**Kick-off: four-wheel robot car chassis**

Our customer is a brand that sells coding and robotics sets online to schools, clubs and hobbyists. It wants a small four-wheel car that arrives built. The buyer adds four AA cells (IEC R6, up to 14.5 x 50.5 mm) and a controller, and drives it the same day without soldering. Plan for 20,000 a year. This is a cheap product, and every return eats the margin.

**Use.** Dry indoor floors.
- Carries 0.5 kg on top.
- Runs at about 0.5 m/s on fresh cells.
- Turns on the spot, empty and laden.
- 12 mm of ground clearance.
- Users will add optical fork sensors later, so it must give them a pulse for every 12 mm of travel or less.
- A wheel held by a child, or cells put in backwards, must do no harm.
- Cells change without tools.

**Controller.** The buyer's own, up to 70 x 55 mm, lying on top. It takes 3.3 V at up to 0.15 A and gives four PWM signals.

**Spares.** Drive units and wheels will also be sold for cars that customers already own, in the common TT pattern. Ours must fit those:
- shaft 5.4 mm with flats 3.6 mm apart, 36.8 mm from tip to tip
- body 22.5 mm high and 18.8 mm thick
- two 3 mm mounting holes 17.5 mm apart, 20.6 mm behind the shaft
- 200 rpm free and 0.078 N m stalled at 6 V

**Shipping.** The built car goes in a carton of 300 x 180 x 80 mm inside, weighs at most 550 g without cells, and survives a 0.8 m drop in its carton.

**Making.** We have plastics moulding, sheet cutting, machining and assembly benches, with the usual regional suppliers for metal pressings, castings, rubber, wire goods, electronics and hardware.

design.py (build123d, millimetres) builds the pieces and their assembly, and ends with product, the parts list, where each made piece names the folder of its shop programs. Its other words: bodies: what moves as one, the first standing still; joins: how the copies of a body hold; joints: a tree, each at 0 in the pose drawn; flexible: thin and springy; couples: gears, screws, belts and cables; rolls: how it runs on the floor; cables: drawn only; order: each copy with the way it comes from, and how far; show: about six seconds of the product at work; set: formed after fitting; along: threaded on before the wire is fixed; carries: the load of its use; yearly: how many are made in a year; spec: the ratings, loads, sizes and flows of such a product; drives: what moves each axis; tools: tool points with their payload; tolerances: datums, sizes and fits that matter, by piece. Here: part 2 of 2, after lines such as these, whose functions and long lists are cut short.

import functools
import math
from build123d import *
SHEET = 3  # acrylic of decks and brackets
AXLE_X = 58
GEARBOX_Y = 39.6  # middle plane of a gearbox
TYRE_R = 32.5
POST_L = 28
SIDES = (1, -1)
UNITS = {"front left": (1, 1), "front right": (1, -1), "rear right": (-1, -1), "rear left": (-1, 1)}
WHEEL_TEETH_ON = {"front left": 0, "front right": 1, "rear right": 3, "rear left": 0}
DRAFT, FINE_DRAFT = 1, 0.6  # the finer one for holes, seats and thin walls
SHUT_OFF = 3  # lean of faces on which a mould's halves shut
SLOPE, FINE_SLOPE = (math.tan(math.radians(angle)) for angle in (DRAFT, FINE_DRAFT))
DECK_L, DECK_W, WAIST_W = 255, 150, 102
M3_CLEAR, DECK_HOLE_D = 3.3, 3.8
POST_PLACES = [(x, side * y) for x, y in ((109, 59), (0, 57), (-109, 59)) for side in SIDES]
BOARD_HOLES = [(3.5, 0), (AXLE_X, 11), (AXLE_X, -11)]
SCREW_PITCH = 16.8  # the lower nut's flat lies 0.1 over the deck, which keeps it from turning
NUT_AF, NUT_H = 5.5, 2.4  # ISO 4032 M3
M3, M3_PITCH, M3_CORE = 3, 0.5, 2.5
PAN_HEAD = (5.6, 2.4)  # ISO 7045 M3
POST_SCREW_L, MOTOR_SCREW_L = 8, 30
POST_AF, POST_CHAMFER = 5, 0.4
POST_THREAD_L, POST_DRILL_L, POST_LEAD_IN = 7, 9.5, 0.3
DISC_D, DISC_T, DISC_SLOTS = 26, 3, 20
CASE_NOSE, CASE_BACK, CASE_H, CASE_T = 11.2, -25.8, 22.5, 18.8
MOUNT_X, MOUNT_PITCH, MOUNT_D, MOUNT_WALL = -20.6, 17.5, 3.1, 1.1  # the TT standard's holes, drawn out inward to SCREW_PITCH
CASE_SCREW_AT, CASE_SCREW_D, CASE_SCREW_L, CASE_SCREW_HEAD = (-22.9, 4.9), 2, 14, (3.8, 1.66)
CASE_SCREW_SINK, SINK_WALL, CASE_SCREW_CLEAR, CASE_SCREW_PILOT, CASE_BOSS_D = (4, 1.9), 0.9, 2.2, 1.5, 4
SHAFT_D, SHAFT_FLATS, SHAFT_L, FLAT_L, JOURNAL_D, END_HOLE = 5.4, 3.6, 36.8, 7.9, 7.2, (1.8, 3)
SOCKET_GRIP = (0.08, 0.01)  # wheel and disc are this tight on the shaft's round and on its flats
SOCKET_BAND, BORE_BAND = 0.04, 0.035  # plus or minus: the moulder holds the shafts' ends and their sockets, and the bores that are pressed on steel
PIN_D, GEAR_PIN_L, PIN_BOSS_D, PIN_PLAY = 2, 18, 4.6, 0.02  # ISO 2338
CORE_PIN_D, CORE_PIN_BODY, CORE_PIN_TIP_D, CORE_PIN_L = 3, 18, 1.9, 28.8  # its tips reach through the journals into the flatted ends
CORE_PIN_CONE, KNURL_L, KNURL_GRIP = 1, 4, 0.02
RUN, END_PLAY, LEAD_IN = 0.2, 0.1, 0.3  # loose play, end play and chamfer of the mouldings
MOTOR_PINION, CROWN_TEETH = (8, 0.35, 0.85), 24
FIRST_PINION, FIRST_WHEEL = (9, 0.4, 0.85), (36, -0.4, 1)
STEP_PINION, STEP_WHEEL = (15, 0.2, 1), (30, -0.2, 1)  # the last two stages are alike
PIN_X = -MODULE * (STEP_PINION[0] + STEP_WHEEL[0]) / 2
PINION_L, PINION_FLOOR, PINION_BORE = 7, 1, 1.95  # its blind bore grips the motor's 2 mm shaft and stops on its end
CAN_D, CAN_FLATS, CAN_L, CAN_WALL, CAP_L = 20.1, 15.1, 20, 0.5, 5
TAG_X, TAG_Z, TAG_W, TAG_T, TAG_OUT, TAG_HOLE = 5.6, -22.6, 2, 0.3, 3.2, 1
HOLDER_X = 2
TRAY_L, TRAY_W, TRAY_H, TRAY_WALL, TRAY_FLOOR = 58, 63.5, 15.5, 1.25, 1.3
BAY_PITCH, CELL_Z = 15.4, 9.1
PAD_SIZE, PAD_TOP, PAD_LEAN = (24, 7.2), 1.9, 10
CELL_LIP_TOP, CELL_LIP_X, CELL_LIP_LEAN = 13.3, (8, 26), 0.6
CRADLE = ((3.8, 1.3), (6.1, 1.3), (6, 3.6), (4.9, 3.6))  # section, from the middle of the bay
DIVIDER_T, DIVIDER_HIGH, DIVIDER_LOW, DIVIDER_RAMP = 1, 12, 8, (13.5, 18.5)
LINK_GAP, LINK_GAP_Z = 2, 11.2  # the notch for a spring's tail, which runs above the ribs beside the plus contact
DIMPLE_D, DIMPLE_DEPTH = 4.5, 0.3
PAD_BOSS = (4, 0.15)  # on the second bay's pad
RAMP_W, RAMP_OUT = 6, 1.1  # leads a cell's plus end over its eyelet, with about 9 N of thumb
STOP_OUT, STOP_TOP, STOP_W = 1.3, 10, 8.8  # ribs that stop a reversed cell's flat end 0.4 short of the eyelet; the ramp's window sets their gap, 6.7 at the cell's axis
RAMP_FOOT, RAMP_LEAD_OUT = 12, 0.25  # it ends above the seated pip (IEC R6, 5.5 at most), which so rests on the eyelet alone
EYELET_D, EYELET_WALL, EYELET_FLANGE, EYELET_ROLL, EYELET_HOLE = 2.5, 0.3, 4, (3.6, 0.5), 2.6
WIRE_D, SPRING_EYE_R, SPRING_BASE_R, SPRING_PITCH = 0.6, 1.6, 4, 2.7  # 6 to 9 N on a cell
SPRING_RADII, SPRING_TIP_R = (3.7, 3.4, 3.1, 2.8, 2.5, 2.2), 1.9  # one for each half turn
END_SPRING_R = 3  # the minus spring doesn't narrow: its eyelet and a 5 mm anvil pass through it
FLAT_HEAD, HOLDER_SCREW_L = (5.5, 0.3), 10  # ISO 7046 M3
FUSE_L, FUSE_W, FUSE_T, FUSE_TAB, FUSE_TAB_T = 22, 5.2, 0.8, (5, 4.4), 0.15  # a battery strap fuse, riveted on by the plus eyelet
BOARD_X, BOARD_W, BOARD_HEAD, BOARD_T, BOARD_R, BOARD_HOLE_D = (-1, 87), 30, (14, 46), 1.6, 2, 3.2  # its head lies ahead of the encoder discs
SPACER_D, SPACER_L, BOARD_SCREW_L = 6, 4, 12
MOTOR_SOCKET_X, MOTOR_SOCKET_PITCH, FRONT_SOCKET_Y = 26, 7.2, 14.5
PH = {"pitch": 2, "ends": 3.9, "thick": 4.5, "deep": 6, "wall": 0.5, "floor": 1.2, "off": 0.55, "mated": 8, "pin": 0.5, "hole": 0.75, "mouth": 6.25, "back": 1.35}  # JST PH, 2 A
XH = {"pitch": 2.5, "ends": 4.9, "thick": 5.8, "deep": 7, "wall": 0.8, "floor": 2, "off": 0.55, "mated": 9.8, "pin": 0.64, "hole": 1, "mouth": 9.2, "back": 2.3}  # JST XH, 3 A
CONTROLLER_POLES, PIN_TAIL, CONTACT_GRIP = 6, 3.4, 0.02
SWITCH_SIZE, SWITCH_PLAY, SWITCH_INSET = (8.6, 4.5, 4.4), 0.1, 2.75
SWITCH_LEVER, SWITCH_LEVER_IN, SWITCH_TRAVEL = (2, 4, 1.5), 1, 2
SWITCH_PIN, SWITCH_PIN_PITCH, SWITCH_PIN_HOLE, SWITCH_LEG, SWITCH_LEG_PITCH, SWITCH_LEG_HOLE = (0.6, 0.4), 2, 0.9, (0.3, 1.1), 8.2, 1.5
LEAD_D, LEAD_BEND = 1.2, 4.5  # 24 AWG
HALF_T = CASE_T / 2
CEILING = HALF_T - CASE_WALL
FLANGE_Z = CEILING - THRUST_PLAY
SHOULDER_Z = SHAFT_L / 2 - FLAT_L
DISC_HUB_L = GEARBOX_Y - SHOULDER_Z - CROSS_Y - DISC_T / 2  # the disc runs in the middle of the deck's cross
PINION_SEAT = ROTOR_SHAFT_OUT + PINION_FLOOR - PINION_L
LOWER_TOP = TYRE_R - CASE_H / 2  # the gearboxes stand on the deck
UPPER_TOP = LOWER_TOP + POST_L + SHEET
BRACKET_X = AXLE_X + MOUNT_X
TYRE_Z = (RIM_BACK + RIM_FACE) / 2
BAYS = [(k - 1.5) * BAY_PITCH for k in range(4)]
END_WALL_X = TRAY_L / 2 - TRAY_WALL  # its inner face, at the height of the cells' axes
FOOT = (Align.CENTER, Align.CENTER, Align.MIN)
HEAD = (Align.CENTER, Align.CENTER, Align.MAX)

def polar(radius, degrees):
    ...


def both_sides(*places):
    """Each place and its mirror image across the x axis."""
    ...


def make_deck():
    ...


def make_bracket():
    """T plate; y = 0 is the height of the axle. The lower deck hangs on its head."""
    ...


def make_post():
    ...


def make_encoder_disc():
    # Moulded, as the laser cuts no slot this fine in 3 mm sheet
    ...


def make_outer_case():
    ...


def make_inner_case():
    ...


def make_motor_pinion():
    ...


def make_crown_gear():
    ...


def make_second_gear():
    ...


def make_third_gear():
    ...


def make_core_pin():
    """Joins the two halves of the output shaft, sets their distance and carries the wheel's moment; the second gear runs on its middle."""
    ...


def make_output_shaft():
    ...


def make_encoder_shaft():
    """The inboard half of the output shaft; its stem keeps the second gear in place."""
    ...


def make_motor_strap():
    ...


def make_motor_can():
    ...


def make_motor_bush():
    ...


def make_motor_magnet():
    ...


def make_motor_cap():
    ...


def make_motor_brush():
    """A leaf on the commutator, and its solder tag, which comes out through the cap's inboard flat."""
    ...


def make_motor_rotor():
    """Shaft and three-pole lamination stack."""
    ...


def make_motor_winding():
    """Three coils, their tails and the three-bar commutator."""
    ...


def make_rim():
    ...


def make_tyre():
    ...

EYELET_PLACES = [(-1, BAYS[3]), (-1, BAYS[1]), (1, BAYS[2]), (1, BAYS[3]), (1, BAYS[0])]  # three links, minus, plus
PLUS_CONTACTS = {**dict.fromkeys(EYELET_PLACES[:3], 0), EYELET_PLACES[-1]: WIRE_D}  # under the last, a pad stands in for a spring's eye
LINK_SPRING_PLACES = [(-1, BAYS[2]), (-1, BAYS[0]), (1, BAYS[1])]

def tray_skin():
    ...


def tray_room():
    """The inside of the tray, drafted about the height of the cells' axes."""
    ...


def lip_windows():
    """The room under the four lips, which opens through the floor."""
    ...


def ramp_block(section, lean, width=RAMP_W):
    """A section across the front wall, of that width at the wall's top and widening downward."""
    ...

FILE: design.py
def at_plus_contacts(feature):
    """A feature of the front wall, at each plus contact of both walls."""
    with BuildPart() as features:
        for (end, y), pad in PLUS_CONTACTS.items():
            with Locations(Location((0, y, 0), (0, 0, 90 - 90 * end))):
                add(feature(pad))
    return features.part


def cell_ramp(pad):
    crest, top, back = END_WALL_X - RAMP_OUT, END_WALL_X + (TRAY_H - CELL_Z) * FINE_SLOPE, END_WALL_X + TRAY_WALL / 2
    with BuildPart() as ramp:
        add(ramp_block([(crest, TRAY_FLOOR), (back, TRAY_FLOOR), (back, TRAY_H), (top, TRAY_H), (crest, RAMP_FOOT + RAMP_LEAD_OUT)], FINE_DRAFT))
        foot, head = (END_WALL_X - STOP_OUT - (STOP_TOP - z) * FINE_SLOPE for z in (TRAY_FLOOR, STOP_TOP))
        add(ramp_block([(foot, TRAY_FLOOR), (back, TRAY_FLOOR), (back, STOP_TOP), (head, STOP_TOP)], FINE_DRAFT, STOP_W))  # the window parts it into two ribs
        if pad:  # wider than the window under the ramp
            foot, head = (END_WALL_X - pad + (z - CELL_Z) * FINE_SLOPE for z in (TRAY_FLOOR, RAMP_FOOT))
            add(ramp_block([(foot, TRAY_FLOOR), (back, TRAY_FLOOR), (back, RAMP_FOOT), (head, RAMP_FOOT)], 2 * SHUT_OFF))
    return ramp.part


def ramp_window(pad):
    """The room under a ramp, which opens through the floor."""
    face, front, rise = END_WALL_X - pad, END_WALL_X - RAMP_OUT - END_PLAY, RAMP_LEAD_OUT + END_PLAY
    spread = RAMP_FOOT * math.tan(math.radians(SHUT_OFF))
    return ramp_block([(front - spread, 0), (face + CELL_Z * FINE_SLOPE, 0), (face - (RAMP_FOOT - CELL_Z) * FINE_SLOPE, RAMP_FOOT),
                       (front + rise, RAMP_FOOT), (front, RAMP_FOOT + rise)], SHUT_OFF)


def tray_end_holes(end):
    """The eyelets' holes through one end wall, the dimples behind its springs, and the seat of the fuse."""
    outside = Plane.YZ.offset(end * TRAY_L / 2)
    with BuildPart() as holes:
        with BuildSketch(outside):
            with Locations([(y, CELL_Z) for at, y in EYELET_PLACES if at == end]):
                Circle(EYELET_HOLE / 2)
        extrude(amount=-end * (TRAY_WALL + WIRE_D + END_PLAY))
        with BuildSketch(outside):
            with Locations([(y, CELL_Z) for at, y in LINK_SPRING_PLACES if at == end]):
                Circle(DIMPLE_D / 2)
        extrude(amount=-end * DIMPLE_DEPTH, taper=30)
        if end == EYELET_PLACES[-1][0]:
            with BuildSketch(outside):
                with Locations((BAYS[0] + (FUSE_L - FUSE_TAB[0]) / 2, CELL_Z)):
                    Rectangle(FUSE_L + 2 * RUN, FUSE_W + 2 * RUN)
            extrude(amount=-end * FUSE_TAB_T, taper=30)
    return holes.part


def pad_pockets():
    """Hollows under the two inner pads keep the floor's thickness even."""
    with BuildPart() as pockets:
        with BuildSketch():
            with Locations(both_sides((0, BAYS[1]))):
                Rectangle(*[side - 2 * TRAY_FLOOR for side in PAD_SIZE])
        extrude(amount=PAD_TOP - TRAY_FLOOR, taper=PAD_LEAN)
    return pockets.part


def make_holder_tray():
    outside = TRAY_W / 2
    start, stop = CELL_LIP_X
    divider_end = END_WALL_X - LINK_GAP
    with BuildPart() as lip:  # the side walls curl over the outer cells
        with BuildSketch(Plane.YZ):
            with Locations((BAYS[-1], CELL_Z)):
                Circle(outside - BAYS[-1])
                Circle(outside - BAYS[-1] - TRAY_WALL, mode=Mode.SUBTRACT)
                Rectangle(BAY_PITCH, BAY_PITCH, align=Align.MIN, mode=Mode.INTERSECT)
        extrude(amount=TRAY_L / 2)
        with BuildSketch(Plane.XZ):
            Polygon((start, CELL_Z), (stop, CELL_Z), (stop - CELL_LIP_LEAN, CELL_LIP_TOP), (start + CELL_LIP_LEAN, CELL_LIP_TOP), align=None)
        extrude(amount=TRAY_W, both=True, mode=Mode.INTERSECT)
        mirror(about=Plane.XZ)
        mirror(about=Plane.YZ)
    with BuildPart() as dividers:  # they tie the end walls together against the springs
        with BuildSketch(Plane.XY.offset(TRAY_FLOOR)):
            with GridLocations(0, BAY_PITCH, 1, len(BAYS) - 1):
                Rectangle(TRAY_L - TRAY_WALL, DIVIDER_T)
        extrude(amount=DIVIDER_HIGH, taper=FINE_DRAFT)
        with BuildSketch(Plane.XZ):
            Polygon((0, 0), (TRAY_L / 2, 0), (TRAY_L / 2, DIVIDER_HIGH), (DIVIDER_RAMP[1], DIVIDER_HIGH), (DIVIDER_RAMP[0], DIVIDER_LOW), (0, DIVIDER_LOW), align=None)
            mirror(about=Plane.YZ)
        extrude(amount=TRAY_W, both=True, mode=Mode.INTERSECT)
        for end, y in LINK_SPRING_PLACES:
            notch = [(TRAY_L / 2, LINK_GAP_Z), (divider_end, LINK_GAP_Z), (divider_end - RUN, DIVIDER_HIGH), (TRAY_L / 2, DIVIDER_HIGH)]
            with BuildSketch(Plane.XZ.offset(-y - BAY_PITCH / 2)):
                Polygon(*[(end * x, z) for x, z in notch], align=None)
            extrude(amount=DIVIDER_T, both=True, mode=Mode.SUBTRACT)
    with BuildPart() as tray:
        add(tray_skin())
        add(tray_room(), mode=Mode.SUBTRACT)
        with BuildSketch(Plane.XY.offset(CELL_Z)):  # only the end walls rise to the full height
            Rectangle(2 * END_WALL_X, 2 * TRAY_W)
        extrude(amount=TRAY_H, taper=-FINE_DRAFT, mode=Mode.SUBTRACT)
        add(lip.part)
        with BuildSketch(Plane.YZ):  # cradle ribs beside the outer cells
            Polygon(*[(BAYS[-1] + y, z) for y, z in CRADLE], align=None)
            mirror(about=Plane.YZ)
        extrude(amount=END_WALL_X, both=True)
        add(dividers.part)
        with BuildSketch(Plane.XY.offset(TRAY_FLOOR)):
            with GridLocations(0, BAY_PITCH, 1, len(BAYS)):
                Rectangle(*PAD_SIZE)
        extrude(amount=PAD_TOP - TRAY_FLOOR, taper=PAD_LEAN)
        with Locations((0, BAYS[1], PAD_TOP)):
            Cone(PAD_BOSS[0] / 2, PAD_BOSS[0] / 2 - PAD_BOSS[1], PAD_BOSS[1], align=FOOT)
        add(at_plus_contacts(cell_ramp))
        add([lip_windows(), at_plus_contacts(ramp_window), pad_pockets()], mode=Mode.SUBTRACT)
        add([*map(tray_end_holes, SIDES)], mode=Mode.SUBTRACT)
        with Locations([(0, y, PAD_TOP - FLAT_HEAD[1]) for y in (BAYS[0], BAYS[-1])]):
            CounterSinkHole(M3_CLEAR / 2, FLAT_HEAD[0] / 2, counter_sink_angle=90)
            Cone(FLAT_HEAD[0] / 2, FLAT_HEAD[0] / 2 + END_PLAY, FLAT_HEAD[1], align=FOOT, mode=Mode.SUBTRACT)
    return tray.part


def spring_course(linked):
    """A contact spring as the wire is formed: start, heading in degrees, and steps (angle, radius, pitch) or (length,)."""
    cone = [(180, radius, SPRING_PITCH) for radius in SPRING_RADII] + [(180, SPRING_TIP_R, 0)]
    eye = [(90, SPRING_EYE_R, 0), (180, SPRING_EYE_R, 0)]
    if not linked:  # its eye lies within its own base
        closed = (180, END_SPRING_R, 0)
        return (0, -SPRING_EYE_R), 0, [*eye, (180, (SPRING_EYE_R + END_SPRING_R) / 2, 0), closed, *[(180, END_SPRING_R, SPRING_PITCH)] * len(SPRING_RADII), closed]
    slant = math.degrees(math.asin((SPRING_BASE_R - SPRING_EYE_R) / BAY_PITCH))  # its tail ends in an eye at the next bay
    x, y = polar(SPRING_EYE_R, 180 - slant)
    return (BAY_PITCH + x, y), 270 - slant, [*eye, (BAY_PITCH * math.cos(math.radians(slant)),), (180, SPRING_BASE_R, 0), *cone]


def contact_spring(linked):
    (x, y), heading, steps = spring_course(linked)
    points = [Vector(x, y, WIRE_D / 2)]
    for step in steps:
        here = points[-1]
        if len(step) == 1:
            points += [here + Vector(*polar(step[0] * k / 12, heading)) for k in range(1, 13)]
            continue
        angle, radius, pitch = step
        centre = here + Vector(*polar(radius, heading + 90))
        points += [centre + Vector(*polar(radius, heading - 90 + turn), pitch * turn / 360) for turn in range(30, angle + 1, 30)]
        heading += angle
    with BuildPart() as spring:
        with BuildLine():
            path = Spline(points)
        with BuildSketch(Plane(path @ 0, z_dir=path % 0)):
            Circle(WIRE_D / 2)
        sweep(path=path, binormal=path.moved(Location((0, 0, WIRE_D))))
    return spring.part


def make_link_spring():
    return contact_spring(True)


def make_front_spring():
    """The front wall's link, wound the other way, so that its tail too runs above the ribs."""
    with BuildPart() as spring:
        mirror(contact_spring(True), about=Plane.XZ)
    return spring.part


def make_end_spring():
    return contact_spring(False)


def make_eyelet():
    """Tubular rivet as set; z = 0 is the inner face of the tray's wall."""
    roll_d, roll_h = EYELET_ROLL
    bore = EYELET_D / 2 - EYELET_WALL
    with BuildPart() as eyelet:
        with BuildSketch(Plane.XZ):
            Polygon((bore, -TRAY_WALL - roll_h), (roll_d / 2, -TRAY_WALL - roll_h), (roll_d / 2, -TRAY_WALL), (EYELET_D / 2, -TRAY_WALL), (EYELET_D / 2, WIRE_D),
                    (EYELET_FLANGE / 2, WIRE_D), (EYELET_FLANGE / 2, WIRE_D + EYELET_WALL), (bore, WIRE_D + EYELET_WALL), align=None)
            fillet(vertices().group_by(Axis.Y)[0] + vertices().group_by(Axis.Y)[-1], EYELET_WALL * 0.9)
        revolve(axis=Axis.Z)
    return eyelet.part


def make_fuse():
    """A chip between two nickel tabs, which lie on its opposite faces; the first has the eyelet's hole."""
    tab_l, tab_w = FUSE_TAB
    with BuildPart() as fuse:
        with Locations(((FUSE_L - tab_l) / 2, 0, 0)):
            Box(FUSE_L - 2 * tab_l, FUSE_W, FUSE_T, align=FOOT)
        with Locations((0, 0, 0), (FUSE_L - tab_l, 0, FUSE_T - FUSE_TAB_T)):
            Box(tab_l, tab_w, FUSE_TAB_T, align=FOOT)
        Hole(EYELET_HOLE / 2)
    return fuse.part


# ======== Driver board: its underside lies on z = 0. Sockets and switch stand on z = 0, with their pins along x

MOTOR_SOCKETS = [Location((MOTOR_SOCKET_X, k * MOTOR_SOCKET_PITCH, BOARD_T), (0, 0, turn)) for k, turn in ((1.5, -90), (-1.5, 90), (-0.5, -90), (0.5, 90))]  # in the order of UNITS
BATTERY_SOCKET = Location((BOARD_X[1] - XH["mouth"], -FRONT_SOCKET_Y, BOARD_T), (0, 0, 90))
CONTROLLER_SOCKET = Location((BOARD_X[1] - PH["mouth"], FRONT_SOCKET_Y, BOARD_T), (0, 0, 90))
SWITCH = Location((BOARD_X[1] - SWITCH_INSET, 0, BOARD_T), (0, 0, 90))  # its lever lies in reach under the front opening


def make_driver_board():
    rows = [*[(place, PH["pitch"], 2, PH["hole"]) for place in MOTOR_SOCKETS], (BATTERY_SOCKET, XH["pitch"], 2, XH["hole"]),
            (CONTROLLER_SOCKET, PH["pitch"], CONTROLLER_POLES, PH["hole"]), (SWITCH, SWITCH_PIN_PITCH, 3, SWITCH_PIN_HOLE), (SWITCH, SWITCH_LEG_PITCH, 2, SWITCH_LEG_HOLE)]
    with BuildPart() as board:
        with BuildSketch():
            with Locations((BOARD_X[1], 0)):
                Rectangle(BOARD_X[1] - BOARD_X[0], BOARD_W, align=(Align.MAX, Align.CENTER))
                Rectangle(*BOARD_HEAD, align=(Align.MAX, Align.CENTER))
            fillet(vertices(), BOARD_R)
            with Locations(BOARD_HOLES):
                Circle(BOARD_HOLE_D / 2, mode=Mode.SUBTRACT)
        extrude(amount=BOARD_T)
        for place, pitch, count, hole in rows:
            with Locations(place), GridLocations(pitch, 0, count, 1):
                Hole(hole / 2)
    return board.part


def make_spacer():
    with BuildPart() as spacer:
        Cylinder(SPACER_D / 2, SPACER_L, align=FOOT)
        Hole(BOARD_HOLE_D / 2)
    return spacer.part


def socket_length(series, poles):
    return (poles - 1) * series["pitch"] + series["ends"]


def shroud(series, poles):
    """A socket's housing and posts, open toward +z. The slot in one wall takes the plug's key."""
    length, wall = socket_length(series, poles), series["wall"]
    with BuildPart() as housing:
        with Locations((0, -series["off"], 0)):
            Box(length, series["thick"], series["deep"], align=FOOT)
        with Locations((0, -series["off"], series["floor"])):
            Box(length - 2 * wall, series["thick"] - 2 * wall, series["deep"], align=FOOT, mode=Mode.SUBTRACT)
        with Locations((0, series["thick"] / 2, series["floor"])):
            Box(length - series["ends"], series["thick"], series["deep"], align=FOOT, mode=Mode.SUBTRACT)
        with GridLocations(series["pitch"], 0, poles, 1):
            Cylinder(series["pin"] / 2, series["deep"] - wall, align=FOOT)
    return housing.part


def side_entry(series):
    """Where a side-entry socket's housing lies: its mouth is toward -y."""
    return Location((0, series["deep"] - series["mouth"], series["thick"] / 2 + series["off"]), (90, 0, 0))


def side_socket(series, poles):
    seat, radius = side_entry(series), series["pin"] / 2
    with BuildPart() as socket:
        add(seat * shroud(series, poles))
        with Locations((0, seat.position.Y, 0)), GridLocations(socket_length(series, poles) - series["wall"], 0, 2, 1):  # cheeks
            Box(series["wall"], series["back"] - seat.position.Y, series["thick"] / 2, align=(Align.CENTER, Align.MIN, Align.MIN))
        with Locations((0, radius, seat.position.Z)), GridLocations(series["pitch"], 0, poles, 1):  # the posts bend down into the board
            Box(2 * radius, 2 * radius - seat.position.Y, 2 * radius, align=(Align.CENTER, Align.MAX, Align.CENTER))
        with Locations((0, 0, seat.position.Z)), GridLocations(series["pitch"], 0, poles, 1):
            Box(2 * radius, 2 * radius, seat.position.Z + PIN_TAIL, align=HEAD)
    return socket.part


def make_motor_socket():
    with BuildPart() as socket:
        add(shroud(PH, 2))
        with GridLocations(PH["pitch"], 0, 2, 1):
            Box(PH["pin"], PH["pin"], PIN_TAIL, align=HEAD)
    return socket.part


def make_battery_socket():
    return side_socket(XH, 2)


def make_controller_socket():
    return side_socket(PH, CONTROLLER_POLES)


def plug(series):
    """A keyed two-pole housing as it sits in its socket; its crimped contacts grip the posts."""
    length, less = socket_length(series, 2), 2 * series["wall"] + RUN
    with BuildPart() as housing:
        with Locations((0, -series["off"], series["floor"])):
            Box(length - less, series["thick"] - less, series["mated"] - series["floor"], align=FOOT)
        chamfer(edges().group_by(Axis.Z)[0], LEAD_IN)
        with Locations((0, -series["off"], series["mated"])):
            Box(length, series["thick"], series["wall"], align=HEAD)
            Box(series["pitch"] - RUN, series["thick"] / 2, series["deep"], align=(Align.CENTER, Align.MIN, Align.MAX))
            with Locations((0, series["off"])), GridLocations(series["pitch"], 0, 2, 1):
                Hole((LEAD_D + RUN) / 2, depth=series["mated"] - series["deep"])
        with GridLocations(series["pitch"], 0, 2, 1):
            Hole((series["pin"] - CONTACT_GRIP) / 2, depth=series["mated"])
    return housing.part


def make_motor_plug():
    return plug(PH)


def make_battery_plug():
    return plug(XH)


def make_switch_body():
    length, depth, height = SWITCH_SIZE
    with BuildPart() as body:
        Box(length, depth, height, align=FOOT)
        with Locations((0, -depth / 2, height / 2)):
            Box(SWITCH_LEVER[0] + SWITCH_TRAVEL, 2 * SWITCH_LEVER_IN, SWITCH_LEVER[2] + SWITCH_PLAY, mode=Mode.SUBTRACT)
        with GridLocations(SWITCH_PIN_PITCH, 0, 3, 1):
            Box(*SWITCH_PIN, PIN_TAIL, align=HEAD)
        with GridLocations(SWITCH_LEG_PITCH, 0, 2, 1):
            Box(*SWITCH_LEG, PIN_TAIL, align=HEAD)
    return body.part


def make_switch_lever():
    width, reach, thickness = SWITCH_LEVER
    with BuildPart() as lever:
        with Locations((-SWITCH_TRAVEL / 2, SWITCH_LEVER_IN - SWITCH_PLAY / 2 - SWITCH_SIZE[1] / 2, SWITCH_SIZE[2] / 2)):
            Box(width, reach + SWITCH_LEVER_IN - SWITCH_PLAY / 2, thickness, align=(Align.CENTER, Align.MAX, Align.CENTER))
    return lever.part


# ======== Standard fasteners


def cross_recess(head_d, top):
    with BuildPart() as recess:
        with Locations((0, 0, top)):
            Cone(head_d / 12, head_d * 0.3, head_d * 0.28, align=HEAD)
        with BuildSketch():
            Rectangle(head_d, head_d / 8)
            Rectangle(head_d / 8, head_d)
        extrude(amount=head_d, both=True, mode=Mode.INTERSECT)
    return recess.part


def pan_screw(d, length, head, point):
    head_d, head_h = head
    with BuildPart() as screw:
        with BuildSketch(Plane.XZ):
            with BuildLine():
                Polyline((0, head_h), (0, -length), (d / 2 - point[0], -length), (d / 2, point[1] - length), (d / 2, 0), (head_d / 2, 0), (head_d / 2, head_h * 0.45))
                TangentArc((head_d / 2, head_h * 0.45), (head_d * 0.3, head_h), tangent=(0, 1))
                Line((head_d * 0.3, head_h), (0, head_h))
            make_face()
        revolve(axis=Axis.Z)
        add(cross_recess(head_d, head_h), mode=Mode.SUBTRACT)
    return screw.part


def make_post_screw():
    return pan_screw(M3, POST_SCREW_L, PAN_HEAD, (0.35, 0.35))


def make_motor_screw():
    return pan_screw(M3, MOTOR_SCREW_L, PAN_HEAD, (0.35, 0.35))


def make_board_screw():
    return pan_screw(M3, BOARD_SCREW_L, PAN_HEAD, (0.35, 0.35))


def make_case_screw():
    return pan_screw(CASE_SCREW_D, CASE_SCREW_L, CASE_SCREW_HEAD, (0.8, 1.6))


def make_holder_screw():
    head_d, land = FLAT_HEAD
    with BuildPart() as screw:
        with BuildSketch(Plane.XZ):
            Polygon((0, 0), (0, -HOLDER_SCREW_L), (M3 / 2 - LEAD_IN, -HOLDER_SCREW_L), (M3 / 2, LEAD_IN - HOLDER_SCREW_L), (M3 / 2, -land - (head_d - M3) / 2), (head_d / 2, -land), (head_d / 2, 0), align=None)
        revolve(axis=Axis.Z)
        add(cross_recess(head_d, 0), mode=Mode.SUBTRACT)
    return screw.part


def make_nut():
    with BuildPart() as nut:
        Cylinder(NUT_AF * 0.6, NUT_H, align=FOOT)
        chamfer(edges().filter_by(GeomType.CIRCLE), NUT_AF * 0.09)
        with BuildSketch():
            RegularPolygon(NUT_AF / 2, 6, major_radius=False)
            Circle(M3 / 2, mode=Mode.SUBTRACT)
        extrude(amount=NUT_H, mode=Mode.INTERSECT)
    return nut.part


def make_gear_pin():
    with BuildPart() as pin:
        Cylinder(PIN_D / 2, GEAR_PIN_L, align=FOOT)
        chamfer(edges().filter_by(GeomType.CIRCLE), RUN)
    return pin.part


# ======== Places

FLIP = Rotation(180, 0, 0)
GEARBOXES = [Location(Plane((end * AXLE_X, side * GEARBOX_Y, TYRE_R), x_dir=(end, 0, 0), z_dir=(0, side, 0))) for end, side in UNITS.values()]
MOTORS = [box * Location(Plane((CASE_BACK, 0, 0), x_dir=(0, 1, 0), z_dir=(1, 0, 0))) for box in GEARBOXES]
AXLES = [box * Rotation(0, 0, teeth * 360 / STEP_WHEEL[0]) for box, teeth in zip(GEARBOXES, WHEEL_TEETH_ON.values())]
ON_PIN = Location((PIN_X, 0, 0), (0, 0, 180))
HOLDER = Location((HOLDER_X, 0, UPPER_TOP))
BOARD = Location((0, 0, LOWER_TOP + SPACER_L))
BATTERY_PLUG = BOARD * BATTERY_SOCKET * side_entry(XH)
FUSE = HOLDER * Location(Plane((TRAY_L / 2 - FUSE_TAB_T, BAYS[0], CELL_Z), x_dir=(0, 1, 0), z_dir=(1, 0, 0)))


def on_end_wall(end, y):
    """On the inner face of one of the tray's end walls, z toward the cell and x toward the next bay."""
    return HOLDER * Location(Plane((end * END_WALL_X, y, CELL_Z), x_dir=(0, 1, 0), z_dir=(-end, 0, 0)))


if __name__ == "__main__":
    deck, bracket, post, encoder_disc = make_deck(), make_bracket(), make_post(), make_encoder_disc()
    outer_case, inner_case, motor_strap = make_outer_case(), make_inner_case(), make_motor_strap()
    motor_pinion, crown_gear, second_gear, third_gear = make_motor_pinion(), make_crown_gear(), make_second_gear(), make_third_gear()
    output_shaft, encoder_shaft, gear_pin, core_pin = make_output_shaft(), make_encoder_shaft(), make_gear_pin(), make_core_pin()
    motor_can, motor_bush, motor_magnet, motor_cap = make_motor_can(), make_motor_bush(), make_motor_magnet(), make_motor_cap()
    motor_brush, motor_rotor, motor_winding = make_motor_brush(), make_motor_rotor(), make_motor_winding()
    rim, tyre = make_rim(), make_tyre()
    link_spring, eyelet = make_link_spring(), make_eyelet()
    spacer, board_screw, motor_socket, motor_plug = make_spacer(), make_board_screw(), make_motor_socket(), make_motor_plug()
    post_screw, motor_screw, case_screw, holder_screw, nut = make_post_screw(), make_motor_screw(), make_case_screw(), make_holder_screw(), make_nut()
    mounts = both_sides((MOUNT_X, SCREW_PITCH / 2))
    assembly = Compound(children=[
        *[Location((0, 0, top - SHEET)) * deck for top in (LOWER_TOP, UPPER_TOP)],  # Deck
        *[Location((x, y, LOWER_TOP)) * post for x, y in POST_PLACES],  # Post
        *[Location((x, y, LOWER_TOP - SHEET)) * FLIP * post_screw for x, y in POST_PLACES],  # Post screw
        *[Location((x, y, UPPER_TOP)) * post_screw for x, y in POST_PLACES],  # Post screw
        *[Location((end * BRACKET_X, side * (GEARBOX_Y + face * (HALF_T + SHEET / 2)) + SHEET / 2, TYRE_R), (90, 0, 0)) * bracket for end, side in UNITS.values() for face in (-1, 1)],  # Bracket
        *[box * Location((x, y, HALF_T + SHEET)) * motor_screw for box in GEARBOXES for x, y in mounts],  # Motor screw
        *[box * Location((x, y, -HALF_T - SHEET)) * FLIP * nut for box in GEARBOXES for x, y in mounts],  # Nut
        *[box * outer_case for box in GEARBOXES],  # Outer case
        *[box * FLIP * inner_case for box in GEARBOXES],  # Inner case
        *[box * Location((x, y, HALF_T - CASE_SCREW_SINK[1])) * case_screw for box in GEARBOXES for x, y in both_sides(CASE_SCREW_AT)],  # Case screw
        *[box * Location((PIN_X, 0, -CEILING)) * gear_pin for box in GEARBOXES],  # Gear pin
        *[box * ON_PIN * crown_gear for box in GEARBOXES],  # Crown gear
        *[box * second_gear for box in GEARBOXES],  # Second gear
        *[box * ON_PIN * third_gear for box in GEARBOXES],  # Third gear
        *[axle * output_shaft for axle in AXLES],  # Output shaft
        *[axle * core_pin for axle in AXLES],  # Core pin
        *[axle * FLIP * encoder_shaft for axle in AXLES],  # Encoder shaft
        *[axle * Location((0, 0, -SHOULDER_Z - DISC_HUB_L - DISC_T)) * encoder_disc for axle in AXLES],  # Encoder disc
        *[box * motor_strap for box in GEARBOXES],  # Motor strap
        *[motor * motor_can for motor in MOTORS],  # Motor can
        *[motor * motor_bush for motor in MOTORS],  # Motor bush
        *[motor * Rotation(0, 0, turn) * motor_magnet for motor in MOTORS for turn in (0, 180)],  # Motor magnet
        *[motor * motor_cap for motor in MOTORS],  # Motor cap
        *[motor * Location((0, 0, TAG_Z), (0, turn, 0)) * motor_brush for motor in MOTORS for turn in (0, 180)],  # Motor brush
        *[motor * motor_rotor for motor in MOTORS],  # Motor rotor
        *[motor * motor_winding for motor in MOTORS],  # Motor winding
        *[motor * Location((0, 0, PINION_SEAT), (0, 0, 180 / MOTOR_PINION[0])) * motor_pinion for motor in MOTORS],  # Motor pinion
        *[axle * Location((0, 0, SHOULDER_Z)) * rim for axle in AXLES],  # Rim
        *[axle * Location((0, 0, SHOULDER_Z + TYRE_Z)) * tyre for axle in AXLES],  # Tyre
        HOLDER * make_holder_tray(),  # Holder tray-1
        *[on_end_wall(end, y) * link_spring for end, y in LINK_SPRING_PLACES[:2]],  # Link spring
        on_end_wall(*LINK_SPRING_PLACES[2]) * make_front_spring(),  # Front spring-1
        on_end_wall(1, BAYS[3]) * make_end_spring(),  # End spring-1
        *[on_end_wall(end, y) * eyelet for end, y in EYELET_PLACES],  # Eyelet
        *[HOLDER * Location((0, y, PAD_TOP)) * holder_screw for y in (BAYS[0], BAYS[-1])],  # Holder screw
        *[HOLDER * Location((0, y, -SHEET)) * FLIP * nut for y in (BAYS[0], BAYS[-1])],  # Nut
        FUSE * make_fuse(),  # Fuse-1
        *[Location((x, y, LOWER_TOP)) * spacer for x, y in BOARD_HOLES],  # Spacer
        BOARD * make_driver_board(),  # Driver board-1
        *[Location((x, y, LOWER_TOP - SHEET)) * FLIP * board_screw for x, y in BOARD_HOLES],  # Board screw
        *[BOARD * Location((x, y, BOARD_T)) * nut for x, y in BOARD_HOLES],  # Nut
        *[BOARD * place * motor_socket for place in MOTOR_SOCKETS],  # Motor socket
        *[BOARD * place * motor_plug for place in MOTOR_SOCKETS],  # Motor plug
        BOARD * BATTERY_SOCKET * make_battery_socket(),  # Battery socket-1
        BATTERY_PLUG * make_battery_plug(),  # Battery plug-1
        BOARD * CONTROLLER_SOCKET * make_controller_socket(),  # Controller socket-1
        BOARD * SWITCH * make_switch_body(),  # Switch body-1
        BOARD * SWITCH * make_switch_lever(),  # Switch lever-1
    ])


# ======== Product


def copies(piece, *numbers):
    return [f"{piece}-{n}" for n in numbers]


def pair(piece, unit):
    """The two copies of a piece that belong to one drive unit."""
    return copies(piece, 2 * unit - 1, 2 * unit)


def spot(place, *point):
    return list((place * Location(point)).position)


def step(names, direction, travel):
    return {"put": names if isinstance(names, list) else [names], "from": list(direction), "travel": travel}


def cable(colour, *course):
    return {"d": LEAD_D, "finish": f"{colour} pvc", "through": [["frame", list(point), list(direction)] for point, direction in course]}


def supply_lead(colour, course, slot_x, pole):
    """A holder lead: its course on the tray, down through the spare bracket slot, forward inside the encoder disc, and back into the plug."""
    slot_y, under = HALF_T + SHEET / 2 - GEARBOX_Y - LEAD_D / 2, UPPER_TOP - SHEET / 2 - LEAD_BEND
    contact = Vector(spot(BATTERY_PLUG, pole * XH["pitch"] / 2, 0, XH["mated"]))
    lane = contact.Y + LEAD_BEND
    return cable(colour, *[(spot(HOLDER, *point), direction) for point, direction in course],
                 ((slot_x, slot_y, under + LEAD_BEND), DOWN), ((slot_x, slot_y + LEAD_BEND, under), LEFT), ((slot_x + 3 * LEAD_BEND, lane, under - LEAD_BEND), (1, 0, -0.1)),
                 (contact + Vector(0, 0, 2 * LEAD_BEND), AHEAD), (contact + Vector(LEAD_BEND, 0, LEAD_BEND), DOWN), (contact, BACK))


def motor_lead(colour, eye, side, socket, pole):
    """From a motor's tag inboard, and in an arch down into its plug; the arch of the upper tag's lead is the higher."""
    contact = Vector(spot(BOARD * socket, pole * PH["pitch"] / 2, 0, PH["mated"]))
    toward = Vector(contact.X - eye.X, contact.Y - eye.Y).normalized()
    crest = contact + (Vector(UP) - toward) * (LEAD_BEND + (2 * LEAD_D if eye.Z > TYRE_R else 0))
    return cable(colour, (eye, (0, -side, 0)), (crest, toward), (contact, DOWN))

def held(band, z, diameter):
    """A round face about a piece's axis whose diameter, at z, is held to plus or minus the band."""
    return {"at": [diameter / 2, 0, z], "size": [-band, band]}


GRIP_Z = FLAT_L / 2  # shafts' ends and sockets are gauged half way along the flats
GRIP_D = SHAFT_D - 2 * GRIP_Z * FINE_SLOPE
shaft_fits = [held(SOCKET_BAND, SHOULDER_Z + GRIP_Z, GRIP_D), held(BORE_BAND, FLANGE_Z, CORE_PIN_D - KNURL_GRIP), held(BORE_BAND, (CORE_PIN_L - KNURL_L) / 2, CORE_PIN_TIP_D - KNURL_GRIP)]
UP, DOWN, LEFT, RIGHT, AHEAD, BACK = (0, 0, 1), (0, 0, -1), (0, 1, 0), (0, -1, 0), (1, 0, 0), (-1, 0, 0)
FREE_RPM, STALL_NM = 200, 0.078  # the gearmotor's own, at the wheel with 6 V on its tags; a third of stall is taken as its lasting torque
bodies, joints, couples, joins, drives, motor_leads = {"frame": ["Deck-1"]}, [], [], [], [], []
order = [{"put": ["Deck-1"]}]
for n, ((name, (end, side)), box, motor, socket) in enumerate(zip(UNITS.items(), GEARBOXES, MOTORS, MOTOR_SOCKETS), 1):
    wheel, third, second, crown, rotor = (f"{name} {part}" for part in ("wheel", "third gear", "second gear", "crown gear", "rotor"))
    outboard, inboard, behind = (0, side, 0), (0, -side, 0), (-end, 0, 0)
    bodies[wheel] = [f"{piece}-{n}" for piece in ("Output shaft", "Core pin", "Encoder shaft", "Encoder disc", "Rim", "Tyre")]
    bodies[third], bodies[second], bodies[crown] = [f"Third gear-{n}"], [f"Second gear-{n}"], [f"Crown gear-{n}"]
    bodies[rotor] = [f"Motor rotor-{n}", f"Motor winding-{n}", f"Motor pinion-{n}"]
    for body, x, axis in ((wheel, 0, (0, 1, 0)), (third, PIN_X, (0, 1, 0)), (second, 0, (0, 1, 0)), (crown, PIN_X, (0, 1, 0)), (rotor, CASE_BACK, (end, 0, 0))):
        joints.append({"name": body, "type": "hinge", "on": "frame", "moves": body, "at": spot(box, x, 0, 0), "axis": list(axis)})
    couples += [
        {"follows": third, "drive": wheel, "ratio": -STEP_WHEEL[0] / STEP_PINION[0], "between": [f"Third gear-{n}", f"Output shaft-{n}"]},
        {"follows": second, "drive": third, "ratio": -STEP_WHEEL[0] / STEP_PINION[0], "between": [f"Second gear-{n}", f"Third gear-{n}"]},
        {"follows": crown, "drive": second, "ratio": -FIRST_WHEEL[0] / FIRST_PINION[0], "between": [f"Crown gear-{n}", f"Second gear-{n}"]},
        {"follows": rotor, "drive": crown, "ratio": -side * CROWN_TEETH / MOTOR_PINION[0], "between": [f"Motor pinion-{n}", f"Crown gear-{n}"]},
    ]
    drives.append({"joint": wheel, "by": [f"Motor can-{n}", f"Motor rotor-{n}"], "rated": STALL_NM / 3, "peak": STALL_NM, "speed": 6 * FREE_RPM, "brake": False})
    joins += [[f"{a}-{n}", f"{b}-{n}", how] for a, b, how in (
        ("Motor pinion", "Motor rotor", "press"), ("Core pin", "Encoder shaft", "press"), ("Output shaft", "Core pin", "press"), ("Encoder disc", "Encoder shaft", "press"),
        ("Rim", "Output shaft", "press"), ("Motor strap", "Outer case", "snap"), ("Motor strap", "Inner case", "snap"))]
    joins += [[f"Tyre-{n}", f"Rim-{n}", "snap"]]  # its beads are stretched over the lips and stay stretched on their seats
    motor_parts = [f"Motor {part}-{n}" for part in ("can", "bush", "cap", "rotor", "winding")] + pair("Motor magnet", n) + pair("Motor brush", n)
    # Teeth, pins and journals are greased before the case is shut. The gearbox is pressed onto the deck and the brackets' heads under it while
    # the screws are drawn to 0.1 N m, 170 N; the deck holds the lower nut, a spanner from above the upper one.
    order += [
        {"group": f"{name} motor", "steps": [{"put": motor_parts}, step(f"Motor pinion-{n}", (end, 0, 0), 10)]},
        {"group": f"{name} gearmotor", "steps": [
            {"put": [f"Inner case-{n}"]},
            *[step(f"{piece}-{n}", outboard, 30) for piece in ("Gear pin", "Encoder shaft", "Core pin", "Crown gear", "Second gear", "Third gear", "Output shaft", "Outer case")],
            step(pair("Case screw", n), outboard, 20),
            step(f"@{name} motor", behind, 25),
            step(f"Motor strap-{n}", behind, 30),
            step(f"Encoder disc-{n}", inboard, 10)]},
        step(f"Bracket-{2 * n - 1}", DOWN, 35),
        step(f"@{name} gearmotor", UP, 35),
        step(f"Bracket-{2 * n}", outboard, 15),
        step(pair("Motor screw", n), outboard, 35),
        step(pair("Nut", n), inboard, 6),
    ]
    for colour, tag in zip(("red", "black"), SIDES):
        motor_leads.append(motor_lead(colour, Vector(spot(motor, tag * TAG_X, TAG_W / 2 - CAN_FLATS / 2 - TAG_OUT, TAG_Z)), side, socket, -tag))

# The wheels are pressed on while the decks are open, with an anvil behind each shaft's inner end, so that the cases take none of the force.
for n, (name, (end, side)) in enumerate(UNITS.items(), 1):
    order += [{"group": f"{name} wheel", "steps": [{"put": [f"Rim-{n}"]}, step(f"Tyre-{n}", (0, side, 0), 30)]}, step(f"@{name} wheel", (0, side, 0), 35)]

# Leads are soldered on before gearmotors and holder are mounted. The holder's two pass the deck's slot before their contacts click into the plug.
soldered = [*copies("Motor socket", 1, 2, 3, 4), "Battery socket-1", "Controller socket-1"]
order += [
    {"group": "driver", "steps": [{"put": ["Driver board-1"]}, step(soldered, UP, 10), step(["Switch body-1", "Switch lever-1"], UP, 10)]},
    step(copies("Board screw", 1, 2, 3), DOWN, 15),
    step(copies("Spacer", 1, 2, 3), UP, 12),
    step("@driver", UP, 30),
    step(copies("Nut", 11, 12, 13), UP, 8),
    step(copies("Motor plug", 1, 2, 3, 4), UP, 10),
    step(copies("Post", *range(1, 7)), UP, 10),
    step(copies("Post screw", *range(1, 7)), DOWN, 12),
    {"group": "holder", "steps": [
        {"put": ["Holder tray-1"]},
        {"put": copies("Link spring", 1, 2), "path": [[RAMP_OUT + RUN, 0, 0], [0, 0, 20]]},
        {"put": ["Front spring-1"], "path": [[-RAMP_OUT - RUN, 0, 0], [0, 0, 20]]},
        step("End spring-1", UP, 20),
        step("Fuse-1", AHEAD, 5),
        step(copies("Eyelet", 1, 2), AHEAD, 5),
        step(copies("Eyelet", 3, 4, 5), BACK, 15)]},
    {"group": "upper deck", "steps": [{"put": ["Deck-2"]}, step("@holder", UP, 10), step(pair("Holder screw", 1), UP, 25), step(copies("Nut", 9, 10), DOWN, 8)]},
    step("@upper deck", UP, 20),
    step(copies("Post screw", *range(7, 13)), UP, 12),
    step("Battery plug-1", AHEAD, 45),
]
bodies["switch lever"] = ["Switch lever-1"]
joints.append({"name": "power", "type": "slide", "on": "frame", "moves": "switch lever", "at": spot(BOARD * SWITCH, 0, 0, SWITCH_SIZE[2] / 2), "axis": list(LEFT),
               "range": [0, SWITCH_TRAVEL], "holds_by": ["Switch body-1", "Switch lever-1"]})
joins += [[piece, "Driver board-1", "solder"] for piece in [*soldered, "Switch body-1"]]
joins += [[f"Motor plug-{n}", f"Motor socket-{n}", "press"] for n in range(1, 5)] + [["Battery plug-1", "Battery socket-1", "press"]]
joins += [[eyelet, "Holder tray-1", "stake"] for eyelet in copies("Eyelet", *range(1, 6))]
joins += [[f"Eyelet-{n}", spring, "stake"] for n, spring in enumerate([*copies("Link spring", 1, 2), "Front spring-1", "End spring-1", "Fuse-1"], 1)]

# The holder's leads lie across the tray's front end: the red one over and back, the black one once.
OUTSIDE_X, OUTSIDE_Y, OVER_Z = TRAY_L / 2 + EYELET_ROLL[1] + LEAD_D / 2, TRAY_W / 2 + LEAD_D * 2 / 3, TRAY_H + LEAD_D * 2 / 3
STRANDS = [END_WALL_X - k * (LEAD_D + END_PLAY) for k in range(3)]
FUSE_END_Y = BAYS[0] + FUSE_L - FUSE_TAB[0]
red_lead = supply_lead("red", [
    ((TRAY_L / 2 + FUSE_T - FUSE_TAB_T + LEAD_D / 2, FUSE_END_Y, CELL_Z), UP), ((STRANDS[0] + LEAD_D, FUSE_END_Y + 2 * LEAD_BEND, OVER_Z + RUN), (-0.3, 1, 0)), ((STRANDS[0], BAYS[3] + 2, OVER_Z), LEFT),
    ((STRANDS[0], OUTSIDE_Y, CELL_Z), DOWN), ((STRANDS[0] - LEAD_BEND, OUTSIDE_Y, CELL_Z - LEAD_BEND), BACK), ((STRANDS[0] - 2 * LEAD_BEND, OUTSIDE_Y + LEAD_D / 2, CELL_Z), UP),
    ((STRANDS[1] - LEAD_D, BAYS[3], OVER_Z), (0.4, -1, 0)), ((STRANDS[1], 0, OVER_Z), RIGHT), ((STRANDS[1], BAYS[0] - 2, OVER_Z), RIGHT),
    ((STRANDS[0], -OUTSIDE_Y - RUN, CELL_Z + 1), (0.4, 0, -1)), ((OUTSIDE_X + 2, -OUTSIDE_Y + 1, LEAD_BEND), (0.7, 0.5, -1))],
    BRACKET_X - 1, -1)
black_lead = supply_lead("black", [
    ((OUTSIDE_X, BAYS[3], CELL_Z), UP), ((STRANDS[0], BAYS[3] - 2 * LEAD_BEND, OVER_Z + LEAD_D + RUN), (-0.6, -1, 0)), ((STRANDS[2], 0, OVER_Z), RIGHT), ((STRANDS[2], BAYS[0] - 2, OVER_Z), RIGHT),
    ((STRANDS[1] - RUN, -OUTSIDE_Y - RUN, CELL_Z + 1), (0.4, 0, -1)), ((OUTSIDE_X + 0.6, -OUTSIDE_Y + 0.4, LEAD_BEND - 0.5), (0.6, 0.6, -1))],
    BRACKET_X - 3, 1)

MOTOR = "small brushed DC motor 130, 6 V, 9600 rpm, 1 A stalled, knurled shaft end"
SLIDE_SWITCH = "slide switch SPDT, 8.6 x 4.4, 2 mm travel, lever 4, right angle"

product = {
    "name": "Four-wheel robot car chassis",
    "yearly": 20000,
    "pieces": {
        "Deck": {"folder": "deck", "material": "acrylic", "finish": "#e0202c plastic"},
        "Bracket": {"folder": "bracket", "material": "acrylic", "finish": "#e0202c plastic"},
        "Encoder disc": {"folder": "encoder_disc", "material": "ABS", "finish": "black plastic"},
        "Post": {"bought": f"hexagon standoff M3 x {POST_L}, female-female, {POST_AF} across flats, brass", "material": "brass", "finish": "brass", "grams": 4.1, "threads": [
            {"male": False, "d": M3, "pitch": M3_PITCH, "from": [0, 0, z], "to": [0, 0, z + inward * POST_THREAD_L]} for z, inward in ((0, 1), (POST_L, -1))]},
        "Outer case": {"folder": "outer_case", "material": "ABS", "finish": "#f7d117 plastic"},
        "Inner case": {"folder": "inner_case", "material": "ABS", "finish": "#f7d117 plastic"},
        "Motor pinion": {"folder": "motor_pinion", "material": "acetal (POM)", "finish": "white plastic"},
        "Crown gear": {"folder": "crown_gear", "material": "PA6", "finish": "white plastic"},
        "Second gear": {"folder": "second_gear", "material": "acetal (POM)", "finish": "white plastic"},
        "Third gear": {"folder": "third_gear", "material": "PA6", "finish": "white plastic"},
        "Output shaft": {"folder": "output_shaft", "material": "acetal (POM)", "finish": "white plastic"},
        "Encoder shaft": {"folder": "encoder_shaft", "material": "acetal (POM)", "finish": "white plastic"},
        "Core pin": {"folder": "core_pin", "material": "bolt steel 23MnB4", "finish": "steel"},
        "Motor strap": {"folder": "motor_strap", "material": "TPU", "finish": "clear"},
        "Rim": {"folder": "rim", "material": "ABS", "finish": "#fbd60a plastic"},
        "Tyre": {"folder": "tyre", "material": "rubber NR", "finish": "black rubber"},
        "Holder tray": {"folder": "holder_tray", "material": "PP", "finish": "black plastic"},
        "Link spring": {"folder": "link_spring", "material": "spring steel", "finish": "nickel", "flexible": True},  # nickel-plated music wire, 0.07 ohm
        "Front spring": {"folder": "front_spring", "material": "spring steel", "finish": "nickel", "flexible": True},  # as the link spring, wound the other way
        "End spring": {"folder": "end_spring", "material": "spring steel", "finish": "nickel", "flexible": True},  # nickel-plated music wire, 0.07 ohm
        "Driver board": {"folder": "driver_board", "material": "FR4", "finish": "#c01c24 plastic"},
        "Eyelet": {"bought": "tubular rivet 2.5 x 0.3 x 3.5, DIN 7340, brass", "material": "brass", "finish": "brass", "grams": 0.09, "set": True},
        "Post screw": {"bought": f"ISO7045 M3x{POST_SCREW_L}", "finish": "nickel"},  # ordered with a dry nylon patch, as thread lock crazes acrylic
        "Motor screw": {"bought": f"ISO7045 M3x{MOTOR_SCREW_L}", "finish": "nickel"},
        "Case screw": {"bought": f"TAPPING {CASE_SCREW_D}x{CASE_SCREW_L}", "finish": "nickel"},
        "Holder screw": {"bought": f"countersunk cross-recess screw ISO 7046 M3 x {HOLDER_SCREW_L}", "material": "steel", "finish": "blackened steel", "grams": 0.5,
                         "threads": [{"male": True, "d": M3, "pitch": M3_PITCH, "from": [0, 0, -PAD_TOP], "to": [0, 0, -HOLDER_SCREW_L]}]},
        "Nut": {"bought": "ISO4032 M3", "finish": "nickel"},
        "Gear pin": {"bought": f"ISO2338 {PIN_D}x{GEAR_PIN_L}"},
        "Motor can": {"bought": MOTOR, "material": "steel", "finish": "zinc steel", "grams": 5.5},
        "Motor bush": {"bought": MOTOR, "material": "sintered bronze", "finish": "bronze", "grams": 0.2},
        "Motor magnet": {"bought": MOTOR, "material": "ferrite", "finish": "dark grey paint", "grams": 2.3},
        "Motor cap": {"bought": MOTOR, "material": "nylon", "finish": "black plastic", "grams": 0.8},
        "Motor brush": {"bought": MOTOR, "material": "phosphor bronze", "finish": "copper", "grams": 0.04},
        "Motor rotor": {"bought": MOTOR, "material": "steel", "finish": "steel", "grams": 5.2},
        "Motor winding": {"bought": MOTOR, "material": "copper", "finish": "copper", "grams": 1.5},
        "Fuse": {"bought": "resettable strap fuse (PTC), 16 V, holds 1.75 A, trips at 3.6 A", "material": "nickel", "finish": "nickel", "grams": 0.3},
        "Spacer": {"bought": f"round spacer M3 x {SPACER_L}, bore {BOARD_HOLE_D}, outside {SPACER_D}, nylon", "material": "nylon", "finish": "white plastic", "grams": 0.09},
        "Board screw": {"bought": f"ISO7045 M3x{BOARD_SCREW_L}", "finish": "nickel"},
        "Motor socket": {"bought": "socket JST B2B-PH-K, 2 poles, 2 A", "material": "nylon", "finish": "white plastic", "grams": 0.12},
        "Motor plug": {"bought": "plug JST PHR-2 with crimp contacts, 2 A", "material": "nylon", "finish": "white plastic", "grams": 0.12},
        "Battery socket": {"bought": "socket JST S2B-XH-A, 2 poles, side entry, 3 A", "material": "nylon", "finish": "white plastic", "grams": 0.3},
        "Battery plug": {"bought": "plug JST XHP-2 with crimp contacts, 3 A", "material": "nylon", "finish": "white plastic", "grams": 0.25},
        "Controller socket": {"bought": "socket JST S6B-PH-K, 6 poles, side entry, 2 A", "material": "nylon", "finish": "white plastic", "grams": 0.35},
        "Switch body": {"bought": SLIDE_SWITCH, "material": "zinc steel", "finish": "zinc steel", "grams": 0.37},
        "Switch lever": {"bought": SLIDE_SWITCH, "material": "pom", "finish": "black plastic", "grams": 0.04},
    },
    "tolerances": {
        "Output shaft": {"features": shaft_fits},
        "Encoder shaft": {"features": shaft_fits},
        "Rim": {"features": [held(SOCKET_BAND, GRIP_Z, GRIP_D - SOCKET_GRIP[0])]},
        "Encoder disc": {"features": [held(SOCKET_BAND, DISC_T + DISC_HUB_L - GRIP_Z, GRIP_D - SOCKET_GRIP[0])]},
        "Motor pinion": {"features": [held(BORE_BAND, PINION_L / 2, PINION_BORE)]},
    },
    "bodies": bodies,
    "joins": joins,
    "joints": joints,
    "couples": couples,
    "drives": drives,
    "rolls": {"along": [1, 0, 0], "wheels": [[f"{name} wheel", f"Tyre-{n}"] for n, name in enumerate(UNITS, 1)]},
    # Motor rail: four AA cells in series (the user's, so not drawn), 6 V behind 1 ohm, 2.4 A at most. The fuse sits on the plus eyelet, ahead of the
    # red lead; both leads end in the keyed battery plug. The slide switch cuts the whole board through two MOSFETs, which also block reversed cells.
    # Logic rail: 3.3 V, 0.15 A, from a converter that steps up and down and works from 2.5 to 12 V. It feeds the user's controller through the keyed socket at the front,
    # which also takes two PWM inputs a side; with that plug out, the bridges are off.
    # Motors: each has a red and a black lead, a keyed 2 A plug and a 2 A bridge of its own (two DRV8411, 1.65 to 11 V; the rail sags to 3.5 V with
    # all four stalled on new cells, and to 2.9 V on spent ones). Over 0.45 A in any motor, as a mean of 10 s, comparators rest all bridges for 11 s.
    # The drives' figures are one gearmotor's at 6 V. All four together get 0.036 N m each and 165 rpm from alkaline cells. A turn on the spot asks
    # 0.021 N m empty and 0.039 with the whole payload, so a fully laden car steers in arcs. It has no brake or fork sensor.
    "cables": [red_lead, black_lead, *motor_leads],
    "order": order,
    "show": [
        {"move": {"power": SWITCH_TRAVEL}, "seconds": 0.4},
        {"move": {"roll": 300}, "seconds": 2},
        {"move": {"roll": 0}, "seconds": 2},
        {"move": {f"{name} wheel": -side * 360 for name, (_, side) in UNITS.items()}, "seconds": 2},
    ],
    "tools": [{"on": "Deck-2", "at": [0, 0, UPPER_TOP], "payload_kg": 0.5}],
    "carries": [{"on": ["Deck-2"], "newtons": 5}],
    "spec": {"size": [DECK_L, None, None], "grams": 478, "volts": 6},
}
